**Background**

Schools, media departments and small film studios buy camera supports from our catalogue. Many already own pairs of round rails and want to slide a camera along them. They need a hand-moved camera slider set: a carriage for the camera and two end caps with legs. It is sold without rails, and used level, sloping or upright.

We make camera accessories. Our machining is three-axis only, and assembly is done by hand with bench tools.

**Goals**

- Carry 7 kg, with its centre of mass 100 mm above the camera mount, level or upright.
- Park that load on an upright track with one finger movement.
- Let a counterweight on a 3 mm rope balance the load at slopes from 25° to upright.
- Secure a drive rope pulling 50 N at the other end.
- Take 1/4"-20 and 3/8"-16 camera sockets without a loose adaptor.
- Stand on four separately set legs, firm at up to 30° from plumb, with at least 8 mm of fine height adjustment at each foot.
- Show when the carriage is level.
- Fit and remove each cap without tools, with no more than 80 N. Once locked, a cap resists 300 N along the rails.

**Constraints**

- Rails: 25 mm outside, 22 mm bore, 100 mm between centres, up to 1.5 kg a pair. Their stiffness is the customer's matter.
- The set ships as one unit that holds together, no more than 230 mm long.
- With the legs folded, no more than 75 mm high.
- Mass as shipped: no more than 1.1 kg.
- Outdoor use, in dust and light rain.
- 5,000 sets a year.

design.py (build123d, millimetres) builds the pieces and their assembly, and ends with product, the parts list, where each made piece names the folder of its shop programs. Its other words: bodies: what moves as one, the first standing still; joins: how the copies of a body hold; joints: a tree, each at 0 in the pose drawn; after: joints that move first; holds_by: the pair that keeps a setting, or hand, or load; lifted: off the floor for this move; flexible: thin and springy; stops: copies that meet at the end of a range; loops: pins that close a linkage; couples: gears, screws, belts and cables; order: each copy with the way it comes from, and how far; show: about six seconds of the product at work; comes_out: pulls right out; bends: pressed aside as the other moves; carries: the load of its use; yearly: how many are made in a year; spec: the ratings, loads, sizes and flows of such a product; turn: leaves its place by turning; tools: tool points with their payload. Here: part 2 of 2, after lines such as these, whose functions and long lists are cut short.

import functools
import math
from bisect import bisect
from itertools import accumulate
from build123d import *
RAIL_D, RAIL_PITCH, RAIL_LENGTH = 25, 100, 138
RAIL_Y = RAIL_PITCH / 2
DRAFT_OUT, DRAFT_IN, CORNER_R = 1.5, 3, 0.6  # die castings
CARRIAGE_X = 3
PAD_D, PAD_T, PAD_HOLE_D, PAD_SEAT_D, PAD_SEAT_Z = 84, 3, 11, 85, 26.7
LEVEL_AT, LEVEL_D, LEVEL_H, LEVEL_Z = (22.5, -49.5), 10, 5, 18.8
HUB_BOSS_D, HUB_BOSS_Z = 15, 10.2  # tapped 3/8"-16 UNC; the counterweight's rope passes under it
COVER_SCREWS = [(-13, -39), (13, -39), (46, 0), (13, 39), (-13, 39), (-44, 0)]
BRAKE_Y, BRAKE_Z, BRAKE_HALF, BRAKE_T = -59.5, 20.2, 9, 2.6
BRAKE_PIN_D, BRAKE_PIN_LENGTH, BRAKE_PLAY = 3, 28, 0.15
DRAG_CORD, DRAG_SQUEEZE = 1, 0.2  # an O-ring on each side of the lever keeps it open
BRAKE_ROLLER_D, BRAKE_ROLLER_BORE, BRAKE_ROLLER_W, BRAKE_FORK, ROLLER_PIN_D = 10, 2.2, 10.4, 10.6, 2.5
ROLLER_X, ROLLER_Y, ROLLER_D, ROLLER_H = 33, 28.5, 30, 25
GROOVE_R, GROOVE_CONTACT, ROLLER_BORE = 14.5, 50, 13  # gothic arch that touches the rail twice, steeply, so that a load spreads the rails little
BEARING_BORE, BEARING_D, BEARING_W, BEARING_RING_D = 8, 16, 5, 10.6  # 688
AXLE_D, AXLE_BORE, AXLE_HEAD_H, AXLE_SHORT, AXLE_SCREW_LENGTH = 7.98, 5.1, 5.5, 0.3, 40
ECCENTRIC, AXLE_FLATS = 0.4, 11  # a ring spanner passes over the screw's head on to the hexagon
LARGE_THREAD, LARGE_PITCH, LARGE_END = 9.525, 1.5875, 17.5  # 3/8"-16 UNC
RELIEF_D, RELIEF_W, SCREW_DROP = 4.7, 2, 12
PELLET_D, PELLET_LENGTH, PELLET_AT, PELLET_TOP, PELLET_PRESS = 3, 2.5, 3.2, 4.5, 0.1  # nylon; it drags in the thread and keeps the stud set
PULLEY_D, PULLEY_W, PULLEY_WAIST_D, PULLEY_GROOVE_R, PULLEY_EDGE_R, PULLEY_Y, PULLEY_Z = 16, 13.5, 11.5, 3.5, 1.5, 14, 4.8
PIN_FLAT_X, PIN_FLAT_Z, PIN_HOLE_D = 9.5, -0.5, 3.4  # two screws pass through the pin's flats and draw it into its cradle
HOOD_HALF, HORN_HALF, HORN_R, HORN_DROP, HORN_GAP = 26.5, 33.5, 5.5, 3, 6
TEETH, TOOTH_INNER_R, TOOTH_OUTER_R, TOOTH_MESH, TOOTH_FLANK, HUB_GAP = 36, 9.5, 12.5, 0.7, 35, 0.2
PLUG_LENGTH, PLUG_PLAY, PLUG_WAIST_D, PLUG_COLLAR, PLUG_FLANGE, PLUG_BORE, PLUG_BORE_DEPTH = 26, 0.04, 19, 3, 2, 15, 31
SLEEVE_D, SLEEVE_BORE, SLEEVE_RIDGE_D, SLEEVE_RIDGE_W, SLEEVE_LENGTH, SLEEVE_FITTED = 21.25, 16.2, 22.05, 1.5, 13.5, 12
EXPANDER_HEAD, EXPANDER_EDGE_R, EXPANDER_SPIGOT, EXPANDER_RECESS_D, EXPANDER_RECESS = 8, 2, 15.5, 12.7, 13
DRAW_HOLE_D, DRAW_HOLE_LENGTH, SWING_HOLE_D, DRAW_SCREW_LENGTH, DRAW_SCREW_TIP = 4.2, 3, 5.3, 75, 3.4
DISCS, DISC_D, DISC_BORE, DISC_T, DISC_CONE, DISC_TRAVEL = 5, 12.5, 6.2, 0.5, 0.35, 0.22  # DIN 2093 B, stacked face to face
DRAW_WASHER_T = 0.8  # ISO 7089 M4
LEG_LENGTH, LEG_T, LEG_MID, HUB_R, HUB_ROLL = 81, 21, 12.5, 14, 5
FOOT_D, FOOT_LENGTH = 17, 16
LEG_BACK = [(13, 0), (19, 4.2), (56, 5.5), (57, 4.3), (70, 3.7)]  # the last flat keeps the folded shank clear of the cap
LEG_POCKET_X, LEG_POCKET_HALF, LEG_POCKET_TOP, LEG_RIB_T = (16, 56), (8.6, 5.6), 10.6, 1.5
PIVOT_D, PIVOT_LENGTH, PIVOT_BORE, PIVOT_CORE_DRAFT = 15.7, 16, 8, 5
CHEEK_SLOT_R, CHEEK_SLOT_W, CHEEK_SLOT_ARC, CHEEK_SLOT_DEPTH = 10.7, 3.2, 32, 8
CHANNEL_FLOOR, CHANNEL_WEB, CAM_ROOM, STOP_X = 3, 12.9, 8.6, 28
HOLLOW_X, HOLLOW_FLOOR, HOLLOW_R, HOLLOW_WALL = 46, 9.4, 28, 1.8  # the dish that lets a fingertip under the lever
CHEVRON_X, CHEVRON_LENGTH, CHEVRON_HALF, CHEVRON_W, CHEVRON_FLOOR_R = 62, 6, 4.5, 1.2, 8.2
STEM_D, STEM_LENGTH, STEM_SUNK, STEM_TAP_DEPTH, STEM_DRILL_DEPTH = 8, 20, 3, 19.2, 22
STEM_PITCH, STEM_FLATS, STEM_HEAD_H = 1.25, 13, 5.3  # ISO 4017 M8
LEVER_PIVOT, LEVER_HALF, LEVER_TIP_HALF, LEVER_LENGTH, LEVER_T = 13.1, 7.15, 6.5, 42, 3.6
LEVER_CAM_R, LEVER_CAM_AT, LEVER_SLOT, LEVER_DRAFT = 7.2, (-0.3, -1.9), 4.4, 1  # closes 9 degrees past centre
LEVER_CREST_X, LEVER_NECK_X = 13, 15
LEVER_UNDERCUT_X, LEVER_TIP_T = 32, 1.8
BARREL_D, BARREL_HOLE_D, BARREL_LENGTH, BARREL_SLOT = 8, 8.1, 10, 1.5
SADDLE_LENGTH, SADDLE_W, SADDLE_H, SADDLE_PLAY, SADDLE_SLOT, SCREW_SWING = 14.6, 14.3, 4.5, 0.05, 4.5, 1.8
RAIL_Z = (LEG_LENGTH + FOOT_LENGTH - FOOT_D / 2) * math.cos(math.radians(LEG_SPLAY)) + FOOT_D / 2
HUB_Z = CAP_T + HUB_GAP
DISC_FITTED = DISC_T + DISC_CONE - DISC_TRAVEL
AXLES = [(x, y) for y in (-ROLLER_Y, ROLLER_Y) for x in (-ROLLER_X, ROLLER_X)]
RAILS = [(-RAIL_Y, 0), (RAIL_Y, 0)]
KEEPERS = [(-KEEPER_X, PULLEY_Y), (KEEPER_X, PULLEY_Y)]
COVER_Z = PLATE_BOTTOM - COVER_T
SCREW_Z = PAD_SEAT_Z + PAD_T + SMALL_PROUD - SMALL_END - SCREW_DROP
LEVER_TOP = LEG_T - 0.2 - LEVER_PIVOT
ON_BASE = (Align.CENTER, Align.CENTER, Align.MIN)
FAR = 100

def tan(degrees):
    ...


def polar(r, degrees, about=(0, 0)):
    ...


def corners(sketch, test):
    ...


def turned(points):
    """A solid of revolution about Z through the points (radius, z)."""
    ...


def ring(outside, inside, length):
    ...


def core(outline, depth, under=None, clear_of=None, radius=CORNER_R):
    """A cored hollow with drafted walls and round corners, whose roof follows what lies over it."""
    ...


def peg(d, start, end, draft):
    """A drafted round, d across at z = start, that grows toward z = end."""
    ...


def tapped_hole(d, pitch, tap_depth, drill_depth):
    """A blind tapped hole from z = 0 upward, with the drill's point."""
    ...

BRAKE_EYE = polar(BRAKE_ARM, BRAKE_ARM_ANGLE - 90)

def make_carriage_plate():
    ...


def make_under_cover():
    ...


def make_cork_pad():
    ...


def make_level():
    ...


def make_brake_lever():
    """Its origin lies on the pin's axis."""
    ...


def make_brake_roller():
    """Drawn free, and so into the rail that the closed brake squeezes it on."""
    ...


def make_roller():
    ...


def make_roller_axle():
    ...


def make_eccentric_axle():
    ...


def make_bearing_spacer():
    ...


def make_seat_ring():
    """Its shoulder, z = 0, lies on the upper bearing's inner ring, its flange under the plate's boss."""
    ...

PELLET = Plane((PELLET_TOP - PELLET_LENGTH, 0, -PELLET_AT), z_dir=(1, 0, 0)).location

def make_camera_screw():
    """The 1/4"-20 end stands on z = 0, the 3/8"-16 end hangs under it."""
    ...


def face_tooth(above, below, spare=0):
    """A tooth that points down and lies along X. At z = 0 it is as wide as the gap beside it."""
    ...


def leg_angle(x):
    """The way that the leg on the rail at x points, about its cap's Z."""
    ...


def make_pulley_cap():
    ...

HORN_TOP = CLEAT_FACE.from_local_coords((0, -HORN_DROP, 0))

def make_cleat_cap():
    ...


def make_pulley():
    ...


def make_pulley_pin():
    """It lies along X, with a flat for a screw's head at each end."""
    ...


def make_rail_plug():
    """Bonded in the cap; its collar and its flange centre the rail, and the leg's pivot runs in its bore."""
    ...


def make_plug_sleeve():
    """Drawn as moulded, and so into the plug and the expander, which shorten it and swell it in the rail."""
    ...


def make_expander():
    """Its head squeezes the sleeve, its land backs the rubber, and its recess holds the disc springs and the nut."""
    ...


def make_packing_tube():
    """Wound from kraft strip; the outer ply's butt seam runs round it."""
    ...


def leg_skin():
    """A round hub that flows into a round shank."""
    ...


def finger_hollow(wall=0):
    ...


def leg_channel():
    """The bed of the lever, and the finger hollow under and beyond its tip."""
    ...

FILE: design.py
@functools.cache
def leg_back():
    """What is taken from the side that faces the cap: its flats and two cored pockets."""
    (start, end), (wide, narrow), rib = LEG_POCKET_X, LEG_POCKET_HALF, LEG_RIB_T / 2
    with BuildSketch() as pockets:
        Polygon((start, rib - 0.2), (end - 0.5, rib - 0.2), (end - 0.5, narrow), (start + 10, wide - 1), (start, wide), align=None)
        fillet(pockets.vertices(), 2)
        mirror(about=Plane.XZ)
    # a slot in each cheek of the hub
    with BuildSketch() as slots:
        for side in (-90, 90):
            SlotArc(CenterArc((0, 0), CHEEK_SLOT_R, side - CHEEK_SLOT_ARC / 2, CHEEK_SLOT_ARC), CHEEK_SLOT_W)
    with BuildPart() as back:
        with BuildSketch(Plane.XZ):
            Polygon((-2 * HUB_R, -10), (LEG_BACK[-1][0] + 4, -10), *LEG_BACK[::-1], (-2 * HUB_R, 0), align=None)
        extrude(amount=2 * HUB_R, both=True)
        add([core(pocket, LEG_POCKET_TOP, clear_of=finger_hollow(HOLLOW_WALL)) for pocket in pockets.faces()])
        add([core(slot, CHEEK_SLOT_DEPTH) for slot in slots.faces()])
    return back.part


def chevron():
    """An arrow toward the foot, sunk in the outer face."""
    x, tip = CHEVRON_X, CHEVRON_X + CHEVRON_LENGTH
    with BuildPart() as mark:
        with BuildSketch(Plane.XY.offset(LEG_MID + 2)):
            Polygon((x, -CHEVRON_HALF), (x + CHEVRON_W, -CHEVRON_HALF), (tip + CHEVRON_W, 0), (x + CHEVRON_W, CHEVRON_HALF), (x, CHEVRON_HALF), (tip, 0), align=None)
        extrude(amount=FOOT_D / 2)
        with Locations((x, 0, LEG_MID)):
            Cylinder(CHEVRON_FLOOR_R, 30, rotation=(0, 90, 0), mode=Mode.SUBTRACT)
    return mark.part


@functools.cache
def leg_casting():
    with BuildPart() as casting:
        add(leg_skin())
        add(leg_back(), mode=Mode.SUBTRACT)
        add(leg_channel(), mode=Mode.SUBTRACT)
        add(chevron(), mode=Mode.SUBTRACT)
        # the hollow pivot, which turns and slides in the plug on PTFE grease and lets the draw screw swing
        tip = PIVOT_D / 2 - PIVOT_LENGTH * tan(DRAFT_OUT)
        add(turned([(0, -PIVOT_LENGTH), (tip - 0.4, -PIVOT_LENGTH), (tip, 0.4 - PIVOT_LENGTH), (PIVOT_D / 2, 0), (0, 0)]))
        add(peg(PIVOT_BORE, CHANNEL_FLOOR, -PIVOT_LENGTH, PIVOT_CORE_DRAFT), mode=Mode.SUBTRACT)
        # the face teeth, which leave out the slots in the cheeks
        tooth = face_tooth(HUB_GAP + TOOTH_MESH / 2, TOOTH_MESH / 2)
        angles = [k * 360 / TEETH for k in range(TEETH)]
        add([Location((0, 0, -HUB_GAP - TOOTH_MESH / 2), angle) * tooth for angle in angles if abs(angle % 180 - 90) > CHEEK_SLOT_ARC / 2 + 360 / TEETH])
    return casting.part


def make_leg():
    with BuildPart() as leg:
        add(leg_casting())
        with Locations(Plane((LEG_LENGTH, 0, LEG_MID), z_dir=(-1, 0, 0))):
            add(tapped_hole(STEM_D, STEM_PITCH, STEM_TAP_DEPTH, STEM_DRILL_DEPTH), mode=Mode.SUBTRACT)
    return leg.part


def saddle_blank():
    with BuildPart() as blank:
        with BuildSketch():
            RectangleRounded(SADDLE_LENGTH, SADDLE_W, 0.5)
        extrude(amount=SADDLE_H, taper=-DRAFT_OUT)
    return blank.part


def make_cam_saddle():
    """The bed that a lever's cam turns in. It lies on the floor of the leg's channel, at z = 0, either way round."""
    with BuildPart() as saddle:
        add(saddle_blank())
        with Locations((0, 0, LEVER_PIVOT + LEVER_CAM_AT[1] - CHANNEL_FLOOR + SADDLE_PLAY)):
            Cylinder(LEVER_CAM_R + SADDLE_PLAY, 2 * HUB_R, rotation=(90, 0, 0), mode=Mode.SUBTRACT)
        with BuildSketch():
            SlotCenterToCenter(2 * SCREW_SWING, SADDLE_SLOT)
        extrude(amount=SADDLE_H, taper=-DRAFT_OUT, mode=Mode.SUBTRACT)
    return saddle.part


def lever_side():
    """The lever as it looks from the side, drawn out across and beyond its tip."""
    (x, z), under = LEVER_CAM_AT, LEVER_TOP - LEVER_T
    sweep_angle = 2 * math.degrees(math.atan2(LEVER_TOP - z - LEVER_CAM_R, LEVER_CREST_X - x))
    with BuildPart() as part:
        with BuildSketch(Plane.XZ) as side:
            with Locations((x, z)):
                Circle(LEVER_CAM_R)
            with BuildLine():
                # the back rises from the cam in one sweep, the neck thins into the blade, and the tip is undercut for the finger
                back = TangentArc((LEVER_CREST_X, LEVER_TOP), polar(LEVER_CAM_R, 90 + sweep_angle, (x, z)), tangent=(-1, 0))
                Polyline(back @ 1, (x, z), (x + LEVER_CAM_R - 1, z), (LEVER_NECK_X, under), (LEVER_UNDERCUT_X, under),
                         (LEVER_LENGTH + 1, LEVER_TOP - LEVER_TIP_T), (FAR, LEVER_TOP - LEVER_TIP_T), (FAR, LEVER_TOP), back @ 0)
            make_face()
            fillet(corners(side, lambda v: x + LEVER_CAM_R - 0.5 < v.X < LEVER_UNDERCUT_X - 1 and v.Y < under + 0.1), 2)
        extrude(amount=2 * HUB_R, both=True)
    return part.part


@functools.cache
def lever_casting():
    with BuildPart() as lever:
        with BuildSketch(Plane.XY.offset(LEVER_TOP)) as outline:
            Polygon((-HUB_R, -LEVER_HALF), (CAM_ROOM, -LEVER_HALF), (LEVER_LENGTH, -LEVER_TIP_HALF), (LEVER_LENGTH, LEVER_TIP_HALF),
                    (CAM_ROOM, LEVER_HALF), (-HUB_R, LEVER_HALF), align=None)
            fillet(outline.vertices().group_by(Axis.X)[-1], LEVER_TIP_HALF - 1)
        extrude(amount=LEG_T, dir=(0, 0, -1), taper=LEVER_DRAFT)
        add(lever_side(), mode=Mode.INTERSECT)
        # slot for the draw screw
        with BuildSketch(Plane.XY.offset(LEVER_TOP)):
            with Locations((LEVER_SLOT / 2, 0)):
                SlotOverall(2 * HUB_R, LEVER_SLOT, align=(Align.MAX, Align.CENTER))
        extrude(amount=LEG_T, dir=(0, 0, -1), taper=-DRAFT_OUT, mode=Mode.SUBTRACT)
    return lever.part


def make_leg_lever():
    with BuildPart() as lever:
        add(lever_casting())
        Cylinder(BARREL_HOLE_D / 2, 2 * HUB_R, rotation=(90, 0, 0), mode=Mode.SUBTRACT)
    return lever.part


def make_foot():
    """Moulded over the primed hexagon head of its stem, which turns with it; z = 0 is the face toward the leg."""
    r = FOOT_D / 2
    with BuildPart() as foot:
        with BuildSketch(Plane.XZ):
            with BuildLine():
                Polyline((0, FOOT_LENGTH), (0, 0), (r - 0.6, 0), (r, 0.6), (r, FOOT_LENGTH - r))
                RadiusArc((r, FOOT_LENGTH - r), (0, FOOT_LENGTH), -r)
            make_face()
        revolve(axis=Axis.Z)
        with Locations((0, 0, STEM_SUNK)):
            add(make_foot_stem(), mode=Mode.SUBTRACT)
    return foot.part


# ---------------------------------------------------------------- standard parts

def shank(d, length):
    return turned([(0, 0), (0, -length), (0.38 * d, -length), (d / 2, 0.12 * d - length), (d / 2, 0)])


def socket_screw(d, length, head, key, depth):
    """head: its outline (radius, z) from the bearing face up."""
    with BuildPart() as screw:
        add(shank(d, length))
        add(turned([(0, 0), *head, (0, head[-1][1])]))
        with BuildSketch(Plane.XY.offset(head[-1][1])):
            RegularPolygon(key / 2, 6, major_radius=False)
        extrude(amount=-depth, mode=Mode.SUBTRACT)
    return screw.part


def make_axle_screw():
    return socket_screw(5, AXLE_SCREW_LENGTH, [(4.75, 0), (4.75, 0.4), (4.3, 1.1), (1.9, 2.75)], 3, 1.6)


def make_small_screw(length):
    return socket_screw(3, length, [(2.85, 0), (2.85, 0.25), (2.6, 0.66), (1.2, 1.65)], 2, 1)


def hexagon(flats, height, bevel):
    """The body of a nut or a bolt's head, on z = 0."""
    with BuildPart() as body:
        with BuildSketch():
            RegularPolygon(flats / 2, 6, major_radius=False)
        extrude(amount=height)
        reach = 0.58 * flats
        add(turned([(0, 0), (flats / 2, 0), (reach, bevel), (reach, height - bevel), (flats / 2, height), (0, height)]), mode=Mode.INTERSECT)
    return body.part


def make_foot_stem():
    with BuildPart() as stem:
        add(shank(STEM_D, STEM_LENGTH))
        add(hexagon(STEM_FLATS, STEM_HEAD_H, 0.8))
    return stem.part


def make_draw_screw():
    with BuildPart() as rod:
        Cylinder(4 / 2, DRAW_SCREW_LENGTH, align=(Align.CENTER, Align.CENTER, Align.MAX))
        chamfer(rod.edges().filter_by(GeomType.CIRCLE), 0.4)
    return rod.part


def make_draw_nut():
    with BuildPart() as nut:
        add(hexagon(7, 3.2, 0.45))
        add(turned([(0, 3.2), (3.3, 3.2), (3.3, 4.5), (2.8, 5), (0, 5)]))
        Hole(4 / 2)
    return nut.part


def make_barrel_nut():
    """Its slotted end lies on z = 0, and its thread runs along X."""
    with BuildPart() as barrel:
        Cylinder(BARREL_D / 2, BARREL_LENGTH, align=(Align.CENTER, Align.CENTER, Align.MAX))
        chamfer(barrel.edges().filter_by(GeomType.CIRCLE), 0.5)
        with Locations((0, 0, -BARREL_LENGTH / 2)):
            Cylinder(4 / 2, 2 * BARREL_D, rotation=(0, 90, 0), mode=Mode.SUBTRACT)
        Box(2 * BARREL_D, BARREL_SLOT, 2 * BARREL_SLOT, mode=Mode.SUBTRACT)
    return barrel.part


def dowel(d, length):
    with BuildPart() as pin:
        Cylinder(d / 2, length, align=ON_BASE)
        chamfer(pin.edges().filter_by(GeomType.CIRCLE), d / 10)
    return pin.part


def bearing_ring(outside, inside, seat):
    with BuildPart() as part:
        add(ring(outside, inside, BEARING_W))
        chamfer([e for e in part.edges().filter_by(GeomType.CIRCLE) if abs(2 * e.radius - seat) < 0.01], 0.3)
    return part.part


def make_disc_spring():
    """Drawn unloaded, and so into its neighbours in the stack, which press it two thirds flat."""
    with BuildPart() as disc:
        with BuildSketch(Plane.XZ):
            Polygon((DISC_D / 2, 0), (DISC_D / 2, DISC_T), (DISC_BORE / 2, DISC_T + DISC_CONE), (DISC_BORE / 2, DISC_CONE), align=None)
            fillet(vertices(), 0.12 * DISC_T)
        revolve(axis=Axis.Z)
    return disc.part


def make_o_ring(bore, cord):
    with BuildPart() as o_ring:
        Torus((bore + cord) / 2, cord / 2)
    return o_ring.part


# ---------------------------------------------------------------- places

CARRIAGE = Location((CARRIAGE_X, 0, RAIL_Z))
LEFT_CAP, RIGHT_CAP = CAPS = [Location(Plane((side * RAIL_LENGTH / 2, 0, RAIL_Z), x_dir=(0, side, 0), z_dir=(side, 0, 0))) for side in (-1, 1)]
# corners: left rear, left front, right front, right rear
CORNERS = [cap * Pos(x, 0) for cap in CAPS for x, _ in RAILS]
LEGS = [cap * Location((x, 0, HUB_Z), (0, 0, leg_angle(x))) for cap in CAPS for x, _ in RAILS]
LEVERS = [leg * Pos(0, 0, LEVER_PIVOT) for leg in LEGS]
FEET = [leg * Location((LEG_LENGTH, 0, LEG_MID), (0, 90, 0)) for leg in LEGS]
# the rear rollers stand on eccentrics, set to the middle of their throw
ROLLERS = [CARRIAGE * Pos(x - ECCENTRIC * (y > 0), y) for x, y in AXLES]
BEARINGS = [roller * Pos(0, 0, z) for roller in ROLLERS for z in (-ROLLER_H / 2, ROLLER_H / 2 - BEARING_W)]
BRAKE = CARRIAGE * Pos(0, BRAKE_Y, BRAKE_Z)
CAMERA_SCREW = CARRIAGE * Pos(0, 0, SCREW_Z)
PULLEY = LEFT_CAP * Location((0, PULLEY_Y, PULLEY_Z), (0, 90, 0))
EXPANDERS = [corner * Pos(0, 0, -PLUG_LENGTH - SLEEVE_FITTED) for corner in CORNERS]
FLIP = Rot(180, 0, 0)
# the floors of the expanders' recesses, with Z toward the nuts
SPRING_SEATS = [expander * Pos(0, 0, EXPANDER_RECESS - EXPANDER_HEAD) * FLIP for expander in EXPANDERS]
STACK = [Location((0, 0, (k + 0.5) * DISC_FITTED), (180 * (k % 2), 0, 0)) * Pos(0, 0, -(DISC_T + DISC_CONE) / 2) for k in range(DISCS)]
CAMS = [lever * Pos(LEVER_CAM_AT[0], 0, LEVER_CAM_AT[1]) for lever in LEVERS]
BRAKE_AXIS, BRAKE_ROLLER = (BRAKE * Location((0, *place), (0, 90, 0)) for place in ((0, 0), BRAKE_EYE))

if __name__ == "__main__":
    tube, plug, sleeve, expander = make_packing_tube(), make_rail_plug(), make_plug_sleeve(), make_expander()
    leg, lever, barrel, foot, stem = make_leg(), make_leg_lever(), make_barrel_nut(), make_foot(), make_foot_stem()
    saddle, disc_spring, draw_washer, draw_nut = make_cam_saddle(), make_disc_spring(), ring(9, 4.3, DRAW_WASHER_T), make_draw_nut()
    seat_ring, drag_ring = make_seat_ring(), make_o_ring(BRAKE_PIN_D, DRAG_CORD)
    roller, axle, eccentric_axle, spacer = make_roller(), make_roller_axle(), make_eccentric_axle(), make_bearing_spacer()
    inner_ring, outer_ring = bearing_ring(BEARING_RING_D, BEARING_BORE, BEARING_BORE), bearing_ring(BEARING_D, BEARING_RING_D + 0.1, BEARING_D)
    draw_screw, axle_screw, cover_screw, keeper_screw = make_draw_screw(), make_axle_screw(), make_small_screw(6), make_small_screw(8)
    assembly = Compound(children=[
        LEFT_CAP * make_pulley_cap(),  # Pulley cap-1
        RIGHT_CAP * make_cleat_cap(),  # Cleat cap-1
        *[Location((-RAIL_LENGTH / 2, y, RAIL_Z), (0, 90, 0)) * tube for y, _ in RAILS],  # Packing tube
        PULLEY * make_pulley(),  # Pulley-1
        LEFT_CAP * Pos(0, PULLEY_Y, PULLEY_Z) * make_pulley_pin(),  # Pulley pin-1
        *[LEFT_CAP * Pos(x, y, PULLEY_Z + PIN_FLAT_Z) * FLIP * keeper_screw for x, y in KEEPERS],  # Keeper screw
        *[corner * plug for corner in CORNERS],  # Rail plug
        *[place * Pos(0, 0, (SLEEVE_FITTED - SLEEVE_LENGTH) / 2) * sleeve for place in EXPANDERS],  # Plug sleeve
        *[place * expander for place in EXPANDERS],  # Expander
        *[seat * place * disc_spring for seat in SPRING_SEATS for place in STACK],  # Disc spring
        *[seat * Pos(0, 0, DISCS * DISC_FITTED) * draw_washer for seat in SPRING_SEATS],  # Draw washer
        *[seat * Pos(0, 0, DISCS * DISC_FITTED + DRAW_WASHER_T) * draw_nut for seat in SPRING_SEATS],  # Draw nut
        *[place * Pos(0, 0, DRAW_SCREW_TIP) * draw_screw for place in LEVERS],  # Draw screw
        *[place * leg for place in LEGS],  # Leg
        *[place * Pos(LEVER_CAM_AT[0], 0, CHANNEL_FLOOR) * saddle for place in LEGS],  # Cam saddle
        *[place * lever for place in LEVERS],  # Leg lever
        *[place * Rot(90, 0, 90) * Pos(0, 0, BARREL_LENGTH / 2) * barrel for place in LEVERS],  # Barrel nut
        *[place * foot for place in FEET],  # Foot
        *[place * Pos(0, 0, STEM_SUNK) * stem for place in FEET],  # Foot stem
        CARRIAGE * make_carriage_plate(),  # Carriage plate-1
        CARRIAGE * make_under_cover(),  # Under cover-1
        *[CARRIAGE * Pos(x, y, COVER_Z) * FLIP * cover_screw for x, y in COVER_SCREWS],  # Cover screw
        CARRIAGE * Pos(0, 0, PAD_SEAT_Z) * make_cork_pad(),  # Cork pad-1
        CARRIAGE * Pos(*LEVEL_AT, LEVEL_Z) * make_level(),  # Level-1
        BRAKE * make_brake_lever(),  # Brake lever-1
        BRAKE_AXIS * Pos(0, 0, -BRAKE_PIN_LENGTH / 2) * dowel(BRAKE_PIN_D, BRAKE_PIN_LENGTH),  # Brake pin-1
        *[BRAKE_AXIS * Pos(0, 0, side * (BRAKE_HALF + (DRAG_CORD - DRAG_SQUEEZE) / 2)) * drag_ring for side in (-1, 1)],  # Drag ring
        BRAKE_ROLLER * Pos(0, 0, -BRAKE_ROLLER_W / 2) * make_brake_roller(),  # Brake roller-1
        BRAKE_ROLLER * Pos(0, 0, -BRAKE_HALF) * dowel(ROLLER_PIN_D, 2 * BRAKE_HALF),  # Roller pin-1
        *[place * roller for place in ROLLERS],  # Roller
        *[place * inner_ring for place in BEARINGS],  # Bearing inner ring
        *[place * outer_ring for place in BEARINGS],  # Bearing outer ring
        *[place * Pos(0, 0, BEARING_W - ROLLER_H / 2) * spacer for place in ROLLERS],  # Bearing spacer
        *[place * Pos(0, 0, ROLLER_H / 2) * seat_ring for place in ROLLERS],  # Seat ring
        *[place * Pos(0, 0, -ROLLER_H / 2) * axle for place in ROLLERS[:2]],  # Roller axle
        *[place * Pos(0, 0, -ROLLER_H / 2) * eccentric_axle for place in ROLLERS[2:]],  # Eccentric axle
        *[CARRIAGE * Pos(x, y, -ROLLER_H / 2 - AXLE_HEAD_H) * FLIP * axle_screw for x, y in AXLES],  # Axle screw
        CAMERA_SCREW * make_camera_screw(),  # Camera screw-1
        CAMERA_SCREW * PELLET * dowel(PELLET_D, PELLET_LENGTH),  # Lock pellet-1
    ])


def at(place, z=0):
    return list((place * Pos(0, 0, z)).position)


def way(place, local=(0, 0, 1)):
    return [round(v, 6) for v in (place * Pos(*local)).position - place.position]


def each(piece, numbers=(1, 2, 3, 4)):
    return [f"{piece}-{n}" for n in numbers]


def made(folder, material, finish, **more):
    return {"folder": folder, "material": material, "finish": finish, **more}


UP, DOWN, RIGHT, LEFT = [0, 0, 1], [0, 0, -1], [1, 0, 0], [-1, 0, 0]


def put(copies, side=None, travel=None):
    return {"put": [copies] if isinstance(copies, str) else copies, **({"from": side, "travel": travel} if side else {})}


def roller_steps(n):
    lower, upper = ([f"Bearing inner ring-{k}", f"Bearing outer ring-{k}"] for k in (2 * n - 1, 2 * n))
    axle = f"Roller axle-{n}" if n < 3 else f"Eccentric axle-{n - 2}"
    steps = [put(f"Roller-{n}"), put(lower, DOWN, 10), put(f"Bearing spacer-{n}", UP, 25), put(upper, UP, 10), put(axle, DOWN, 30),
             put(f"Seat ring-{n}", UP, 5)]
    return [{"group": f"roller {n}", "steps": steps}, put(f"@roller {n}", DOWN, 15)]


def discs(n):
    return each("Disc spring", range((n - 1) * DISCS + 1, n * DISCS + 1))


def cap_steps(name, cap, numbers, fittings):
    inside, outside = (RIGHT, LEFT) if numbers[0] == 1 else (LEFT, RIGHT)
    steps = [put(cap), *fittings, put(each("Rail plug", numbers), inside, 15), put(each("Plug sleeve", numbers), inside, 10)]
    for n in numbers:
        steps += [
            # a foot is not pushed on its stem but moulded over it
            {"group": f"foot {n}", "steps": [put(f"Foot stem-{n}"), put(f"Foot-{n}", way(FEET[n - 1]), 15)]},
            {"group": f"leg {n}", "steps": [put(f"Leg-{n}"), put(f"@foot {n}", way(FEET[n - 1]), 25), put(f"Cam saddle-{n}", outside, 25)]},
            # the barrel nut is turned by its slot until the draw screw enters, before the lever goes into the leg
            {"group": f"lever {n}", "steps": [put(f"Leg lever-{n}"), put(f"Barrel nut-{n}", way(LEVERS[n - 1], (0, 1, 0)), 20), put(f"Draw screw-{n}", inside, 20)]},
            {"group": f"expander {n}", "steps": [put(f"Expander-{n}"), *(put(disc, inside, 15) for disc in discs(n))]},
            put(f"@leg {n}", outside, 20), put(f"@lever {n}", outside, 85), put(f"@expander {n}", inside, 30),
            put(f"Draw washer-{n}", inside, 15), put(f"Draw nut-{n}", inside, 15)]
    return {"group": name, "steps": steps}


# How far the hand-set pieces turn until they meet something, in degrees
BRAKE_OPEN, LEVER_OPEN, FOLD_UNDER, FOLD_OVER = 101, 108, 92.5, 241
LEG_LIFT = TOOTH_MESH + 0.1  # mm that a leg rides out over its teeth
# the camera screw winds up to its working height, and right out to be turned over
SCREW_UP, SCREW_OUT = (360 * mm / LARGE_PITCH for mm in (SCREW_DROP, PAD_SEAT_Z + LARGE_END - SCREW_Z))
CARRIAGE_TRAVEL = [-9, 6]
ROLLING_R = RAIL_Y - ROLLER_Y - RAIL_D / 2 * math.cos(math.radians(GROOVE_CONTACT))
CORNER_NAMES = ["left rear", "left front", "right front", "right rear"]
INWARD = dict(zip(CORNER_NAMES, (1, -1, 1, -1)))
BLACK = "#1c1c1c paint"


def clamps(lever, lift):
    return {f"{name} {joint}": value for name in CORNER_NAMES for joint, value in (("lever", lever), ("leg.slide", lift))}


def stance(fold, foot):
    return {f"{name} {joint}": value for name in CORNER_NAMES for joint, value in (("leg.turn", INWARD[name] * fold), ("foot", foot))}


def large_thread(male, start, end):
    return [{"male": male, "d": LARGE_THREAD, "pitch": LARGE_PITCH, "from": [0, 0, start], "to": [0, 0, end]}]


# Every axis is moved by hand: the slider has no motor, board, cable or supply.
product = {
    "name": "Twin-rail camera slider: carriage and end caps",
    "yearly": 5000,
    "pieces": {
        "Carriage plate": made("carriage_plate", "aluminium A380", BLACK, threads=large_thread(False, HUB_BOSS_Z, PAD_SEAT_Z)),
        "Under cover": made("under_cover", "PA6", "#1c1c1c plastic"),
        "Cork pad": made("cork_pad", "cork", "#96704c cork"),
        "Brake lever": made("brake_lever", "PA6-GF30", "#1c1c1c plastic"),
        "Brake roller": made("brake_roller", "TPU", "#e4e4dc rubber"),
        "Roller": made("roller", "acetal (POM)", "#1c1c1c plastic"),
        "Roller axle": made("roller_axle", "aluminium 7075-T6", "aluminium"),
        "Eccentric axle": made("eccentric_axle", "aluminium 7075-T6", "aluminium"),
        "Bearing spacer": made("bearing_spacer", "aluminium 6061-T6", "aluminium"),
        "Seat ring": made("seat_ring", "aluminium 7075-T6", "aluminium"),
        "Camera screw": made("camera_screw", "stainless steel 303", "stainless steel", threads=large_thread(True, 0, -LARGE_END)),
        "Pulley cap": made("pulley_cap", "aluminium A380", BLACK),
        "Cleat cap": made("cleat_cap", "aluminium A380", BLACK),
        "Pulley": made("pulley", "acetal (POM)", "#6fd0a0 plastic"),
        "Pulley pin": made("pulley_pin", "stainless steel 303", "stainless steel"),
        "Rail plug": made("rail_plug", "aluminium 6061-T6", "black anodised aluminium"),
        "Plug sleeve": made("plug_sleeve", "rubber EPDM", "black rubber"),
        "Expander": made("expander", "aluminium 6061-T6", "black anodised aluminium"),
        "Leg": made("leg", "aluminium A380", BLACK),
        "Leg lever": made("leg_lever", "aluminium A380", BLACK),
        "Cam saddle": made("cam_saddle", "acetal (POM)", "#1c1c1c plastic"),
        "Foot": made("foot", "rubber EPDM", "black rubber"),
        "Packing tube": {"bought": "spiral-wound kraft tube 25 x 22 x 138", "material": "card", "finish": "#b98a5c card", "grams": 10},
        "Level": {"bought": "bull's-eye level 10 x 5", "material": "acrylic", "finish": "#c9d24a plastic", "grams": 0.5},
        # shielded and greased; balls and shields are not drawn
        "Bearing inner ring": {"bought": "BEARING 688"},
        "Bearing outer ring": {"bought": "BEARING 688"},
        # the screws are black zinc-nickel plated; axle, cover and keeper screws carry a nylon locking patch
        "Axle screw": {"bought": "ISO7380 M5x40", "finish": "blackened steel"},
        "Cover screw": {"bought": "ISO7380 M3x6", "finish": "blackened steel"},
        "Keeper screw": {"bought": "ISO7380 M3x8", "finish": "blackened steel"},
        "Foot stem": {"bought": "ISO4017 M8x20", "finish": "blackened steel"},
        "Draw screw": {"bought": "ROD M4x75", "finish": "blackened steel"},
        "Draw nut": {"bought": "ISO10511 M4"},
        "Draw washer": {"bought": "ISO7089 M4"},
        "Barrel nut": {"bought": "cross dowel barrel nut M4, 8 x 10, slotted, steel", "material": "mild steel S235", "finish": "blackened steel", "grams": 3.3,
                       "threads": [{"male": False, "d": 4, "pitch": 0.7, "from": [-BARREL_D / 2, 0, -BARREL_LENGTH / 2], "to": [BARREL_D / 2, 0, -BARREL_LENGTH / 2]}]},
        "Disc spring": {"bought": "disc spring DIN 2093 B, 12.5 x 6.2 x 0.5, 293 N", "material": "spring steel 51CrV4", "finish": "phosphated, dark grey",
                        "grams": 0.36, "flexible": True},
        "Lock pellet": {"bought": "nylon thread-locking pellet 3 x 2.5", "material": "PA6", "finish": "#e4e4dc plastic", "grams": 0.02},
        "Brake pin": {"bought": "ISO2338 3x28"},
        "Roller pin": {"bought": "ISO2338 2.5x18"},
        "Drag ring": {"bought": "ORING 3x1"},
    },
    "bodies": {
        "track": ["Pulley cap-1"],
        "carriage": ["Carriage plate-1", "Under cover-1", "Cork pad-1", "Level-1", "Brake pin-1", *each("Drag ring", (1, 2)),
                     *each("Cover screw", range(1, 7)),
                     *each("Bearing inner ring", range(1, 9)), *each("Bearing spacer"), *each("Roller axle", (1, 2)), *each("Eccentric axle", (1, 2)),
                     *each("Seat ring"), *each("Axle screw")],
        "brake lever": ["Brake lever-1"],
        "brake roller": ["Brake roller-1", "Roller pin-1"],
        "camera screw": ["Camera screw-1", "Lock pellet-1"],
        "pulley": ["Pulley-1"],
        **{f"roller {n}": [f"Roller-{n}", *each("Bearing outer ring", (2 * n - 1, 2 * n))] for n in (1, 2, 3, 4)},
        **{f"{name} leg": [f"Leg-{n}", f"Cam saddle-{n}"] for n, name in enumerate(CORNER_NAMES, 1)},
        **{f"{name} draw screw": [f"Draw screw-{n}", f"Barrel nut-{n}", f"Draw washer-{n}", f"Draw nut-{n}"] for n, name in enumerate(CORNER_NAMES, 1)},
        **{f"{name} expander": [f"Expander-{n}", *discs(n)] for n, name in enumerate(CORNER_NAMES, 1)},
        **{f"{name} lever": [f"Leg lever-{n}"] for n, name in enumerate(CORNER_NAMES, 1)},
        **{f"{name} foot": [f"Foot-{n}", f"Foot stem-{n}"] for n, name in enumerate(CORNER_NAMES, 1)},
    },
    "joins": [
        ["Cork pad-1", "Carriage plate-1", "glue"],
        ["Level-1", "Carriage plate-1", "glue"],
        *[[f"Bearing outer ring-{k}", f"Roller-{(k + 1) // 2}", "press"] for k in range(1, 9)],
        *[[f"Rail plug-{n}", "Pulley cap-1" if n < 3 else "Cleat cap-1", "glue"] for n in (1, 2, 3, 4)],
        # only a sleeve's ridge is a press fit; the closed lever swells the whole sleeve in the rail, and the open lever frees it
        *[[f"Plug sleeve-{n}", f"Packing tube-{1 if n in (2, 3) else 2}", "press"] for n in (1, 2, 3, 4)],
        *[[f"Plug sleeve-{n}", f"Rail plug-{n}", "press"] for n in (1, 2, 3, 4)],
        ["Brake roller-1", "Roller pin-1", "press"],
        ["Lock pellet-1", "Camera screw-1", "press"],
        # thread locker; draw screw and nut turn with the leg, and the washer slips on the greased springs, which the open lever has eased
        *[[f"Draw screw-{n}", f"Barrel nut-{n}", "glue"] for n in (1, 2, 3, 4)],
        *[[f"Foot-{n}", f"Foot stem-{n}", "overmould"] for n in (1, 2, 3, 4)],
    ],

    "joints": [
        # the closed brake holds the carriage; with the brake open it runs free
        {"name": "slide", "type": "slide", "on": "track", "moves": "carriage", "at": at(CARRIAGE), "axis": [1, 0, 0], "range": CARRIAGE_TRAVEL,
         "after": {"brake": 90}, "holds_by": ["Brake roller-1", "Packing tube-1"]},
        {"name": "brake", "type": "hinge", "on": "carriage", "moves": "brake lever", "at": at(BRAKE), "axis": [-1, 0, 0], "range": [0, BRAKE_OPEN],
         "holds_by": ["Brake lever-1", "Drag ring-1"]},
        {"name": "brake roller", "type": "hinge", "on": "brake lever", "moves": "brake roller", "at": at(BRAKE_ROLLER), "axis": [1, 0, 0]},
        {"name": "camera screw", "type": "screw", "on": "carriage", "moves": "camera screw", "at": at(CAMERA_SCREW), "axis": [0, 0, 1],
         "pitch": LARGE_PITCH, "range": [0, SCREW_OUT], "comes_out": True, "holds_by": ["Lock pellet-1", "Carriage plate-1"]},
        {"name": "pulley", "type": "hinge", "on": "track", "moves": "pulley", "at": at(PULLEY), "axis": [0, 1, 0]},
        *[{"name": f"roller {n}", "type": "hinge", "on": "carriage", "moves": f"roller {n}", "at": at(place), "axis": [0, 0, 1]}
          for n, place in enumerate(ROLLERS, 1)],
        # turned inward a leg folds under the other leg's hub; turned outward it spreads, and then folds over that hub
        *[{"name": f"{name} leg", "type": "turn-slide", "on": "track", "moves": f"{name} leg", "at": at(LEGS[n - 1]), "axis": way(LEGS[n - 1]),
           "range": {"slide": [0, LEG_LIFT], "turn": sorted(INWARD[name] * angle for angle in (-FOLD_OVER, FOLD_UNDER))},
           "after": {f"{name} lever": LEVER_OPEN, f"{name} leg.slide": LEG_LIFT}, "lifted": True,
           "holds_by": [f"Leg-{n}", "Pulley cap-1" if n < 3 else "Cleat cap-1"]} for n, name in enumerate(CORNER_NAMES, 1)],
        # a lever turns in its saddle and carries the barrel nut round, which draws the screw and the expander
        *[{"name": f"{name} lever", "type": "hinge", "on": f"{name} leg", "moves": f"{name} lever", "at": at(CAMS[n - 1]),
           "axis": way(LEVERS[n - 1], (0, -1, 0)), "range": [0, LEVER_OPEN], "holds_by": [f"Leg lever-{n}", f"Cam saddle-{n}"]}
          for n, name in enumerate(CORNER_NAMES, 1)],
        *[{"name": f"{name} barrel", "type": "hinge", "on": f"{name} lever", "moves": f"{name} draw screw", "at": at(place), "axis": way(place, (0, 1, 0))}
          for name, place in zip(CORNER_NAMES, LEVERS)],
        *[{"name": f"{name} expander", "type": "slide", "on": "track", "moves": f"{name} expander", "at": at(place), "axis": way(place, (0, 0, -1))}
          for name, place in zip(CORNER_NAMES, EXPANDERS)],
        *[{"name": f"{name} foot", "type": "screw", "on": f"{name} leg", "moves": f"{name} foot", "at": at(FEET[n - 1]), "axis": way(FEET[n - 1]),
           "pitch": STEM_PITCH, "range": [0, 360 * (STEM_LENGTH - STEM_SUNK) / STEM_PITCH], "comes_out": True, "lifted": True} for n, name in enumerate(CORNER_NAMES, 1)],
    ],
    "loops": [{"between": [f"{name} draw screw", f"{name} expander"], "at": at(place, -DRAW_HOLE_LENGTH / 2), "axis": way(place)}
              for name, place in zip(CORNER_NAMES, SPRING_SEATS)],
    "bends": [["Brake roller-1", "Packing tube-1"]],
    "stops": [
        {"joint": "slide", "at": CARRIAGE_TRAVEL[0], "between": ["Carriage plate-1", "Pulley-1"]},
        {"joint": "slide", "at": CARRIAGE_TRAVEL[1], "between": ["Carriage plate-1", "Cleat cap-1"]},
        {"joint": "brake", "at": 0, "between": ["Brake lever-1", "Carriage plate-1"]},
        {"joint": "brake", "at": BRAKE_OPEN, "between": ["Brake lever-1", "Carriage plate-1"]},
        *[{"joint": f"{name} lever", "at": angle, "between": [f"Leg lever-{n}", f"{piece}-{n}"]}
          for n, name in enumerate(CORNER_NAMES, 1) for angle, piece in ((0, "Leg"), (LEVER_OPEN, "Cam saddle"))],
        *[{"joint": f"{name} leg.turn", "at": INWARD[name] * angle, "between": [f"Foot-{n}", f"Leg-{n + 1 if n % 2 else n - 1}"]}
          for n, name in enumerate(CORNER_NAMES, 1) for angle in (-FOLD_OVER, FOLD_UNDER)],
    ],
    "couples": [{"follows": f"roller {n}", "drive": "slide", "ratio": math.copysign(math.degrees(1 / ROLLING_R), y),
                 "between": [f"Roller-{n}", f"Packing tube-{1 if y < 0 else 2}"], "friction": True} for n, (_, y) in enumerate(AXLES, 1)],
    "order": [
        cap_steps("left cap", "Pulley cap-1", (1, 2), [
            {"group": "pulley", "steps": [put("Pulley-1"), put("Pulley pin-1", [0, 1, 0], 35)]},
            put("@pulley", RIGHT, 20), put(each("Keeper screw", (1, 2)), RIGHT, 15)]),
        cap_steps("right cap", "Cleat cap-1", (3, 4), []),
        {"group": "carriage", "steps": [
            put("Carriage plate-1"),
            *[step for n in (1, 2, 3, 4) for step in roller_steps(n)], put(each("Axle screw"), DOWN, 45),
            {"group": "brake", "steps": [put("Brake lever-1"), put("Brake roller-1", DOWN, 20), put("Roller pin-1", RIGHT, 25), put("Brake pin-1", RIGHT, 30),
                                         put("Drag ring-1", LEFT, 10), put("Drag ring-2", RIGHT, 10)]},
            put("@brake", DOWN, 20), put("Under cover-1", DOWN, 40), put(each("Cover screw", range(1, 7)), DOWN, 12),
            put("Cork pad-1", UP, 10), put("Level-1", UP, 12),
            {"group": "camera screw", "steps": [put("Camera screw-1"), put("Lock pellet-1", RIGHT, 5)]},
            put("@camera screw", DOWN, 20)]},
        # the levers are open while the caps are pushed in, and closed after
        put("@left cap"), put(each("Packing tube", (1, 2)), RIGHT, 50), put("@carriage", RIGHT, 135), put("@right cap", RIGHT, 50),
    ],
    "show": [
        {"move": {"camera screw": SCREW_UP, "brake": 90}, "seconds": 0.9},
        {"move": {"slide": CARRIAGE_TRAVEL[0]}, "seconds": 0.7},
        {"move": {"slide": CARRIAGE_TRAVEL[1], "pulley": 150}, "seconds": 1.3},
        {"move": {"brake": 0, **clamps(LEVER_OPEN, 0)}, "seconds": 0.7},
        {"move": clamps(LEVER_OPEN, LEG_LIFT), "seconds": 0.1},
        {"move": stance(-40, 1800), "seconds": 1},
        {"move": stance(0, 0), "seconds": 0.8},
        {"move": clamps(LEVER_OPEN, 0), "seconds": 0.1},
        {"move": clamps(0, 0), "seconds": 0.6},
    ],
    "tools": [{"on": "Cork pad-1", "at": at(CARRIAGE, PAD_SEAT_Z + PAD_T), "payload_kg": 7}],
    "carries": [{"on": ["Cork pad-1"], "newtons": 70}],
    "spec": {
        "grams": 880,
        "mates": [["Camera screw-1", "1/4-20"]],
        # both falls of the rope that balances 7 kg on the pulley, and the drive rope on the cleat
        "loads": [{"on": "Pulley-1", "newtons": 145, "way": RIGHT},
                  {"on": "Cleat cap-1", "newtons": 50, "way": LEFT, "at": list((RIGHT_CAP * Pos(HOOD_HALF, HORN_TOP.Y, HORN_TOP.Z)).position)}],
    },
}
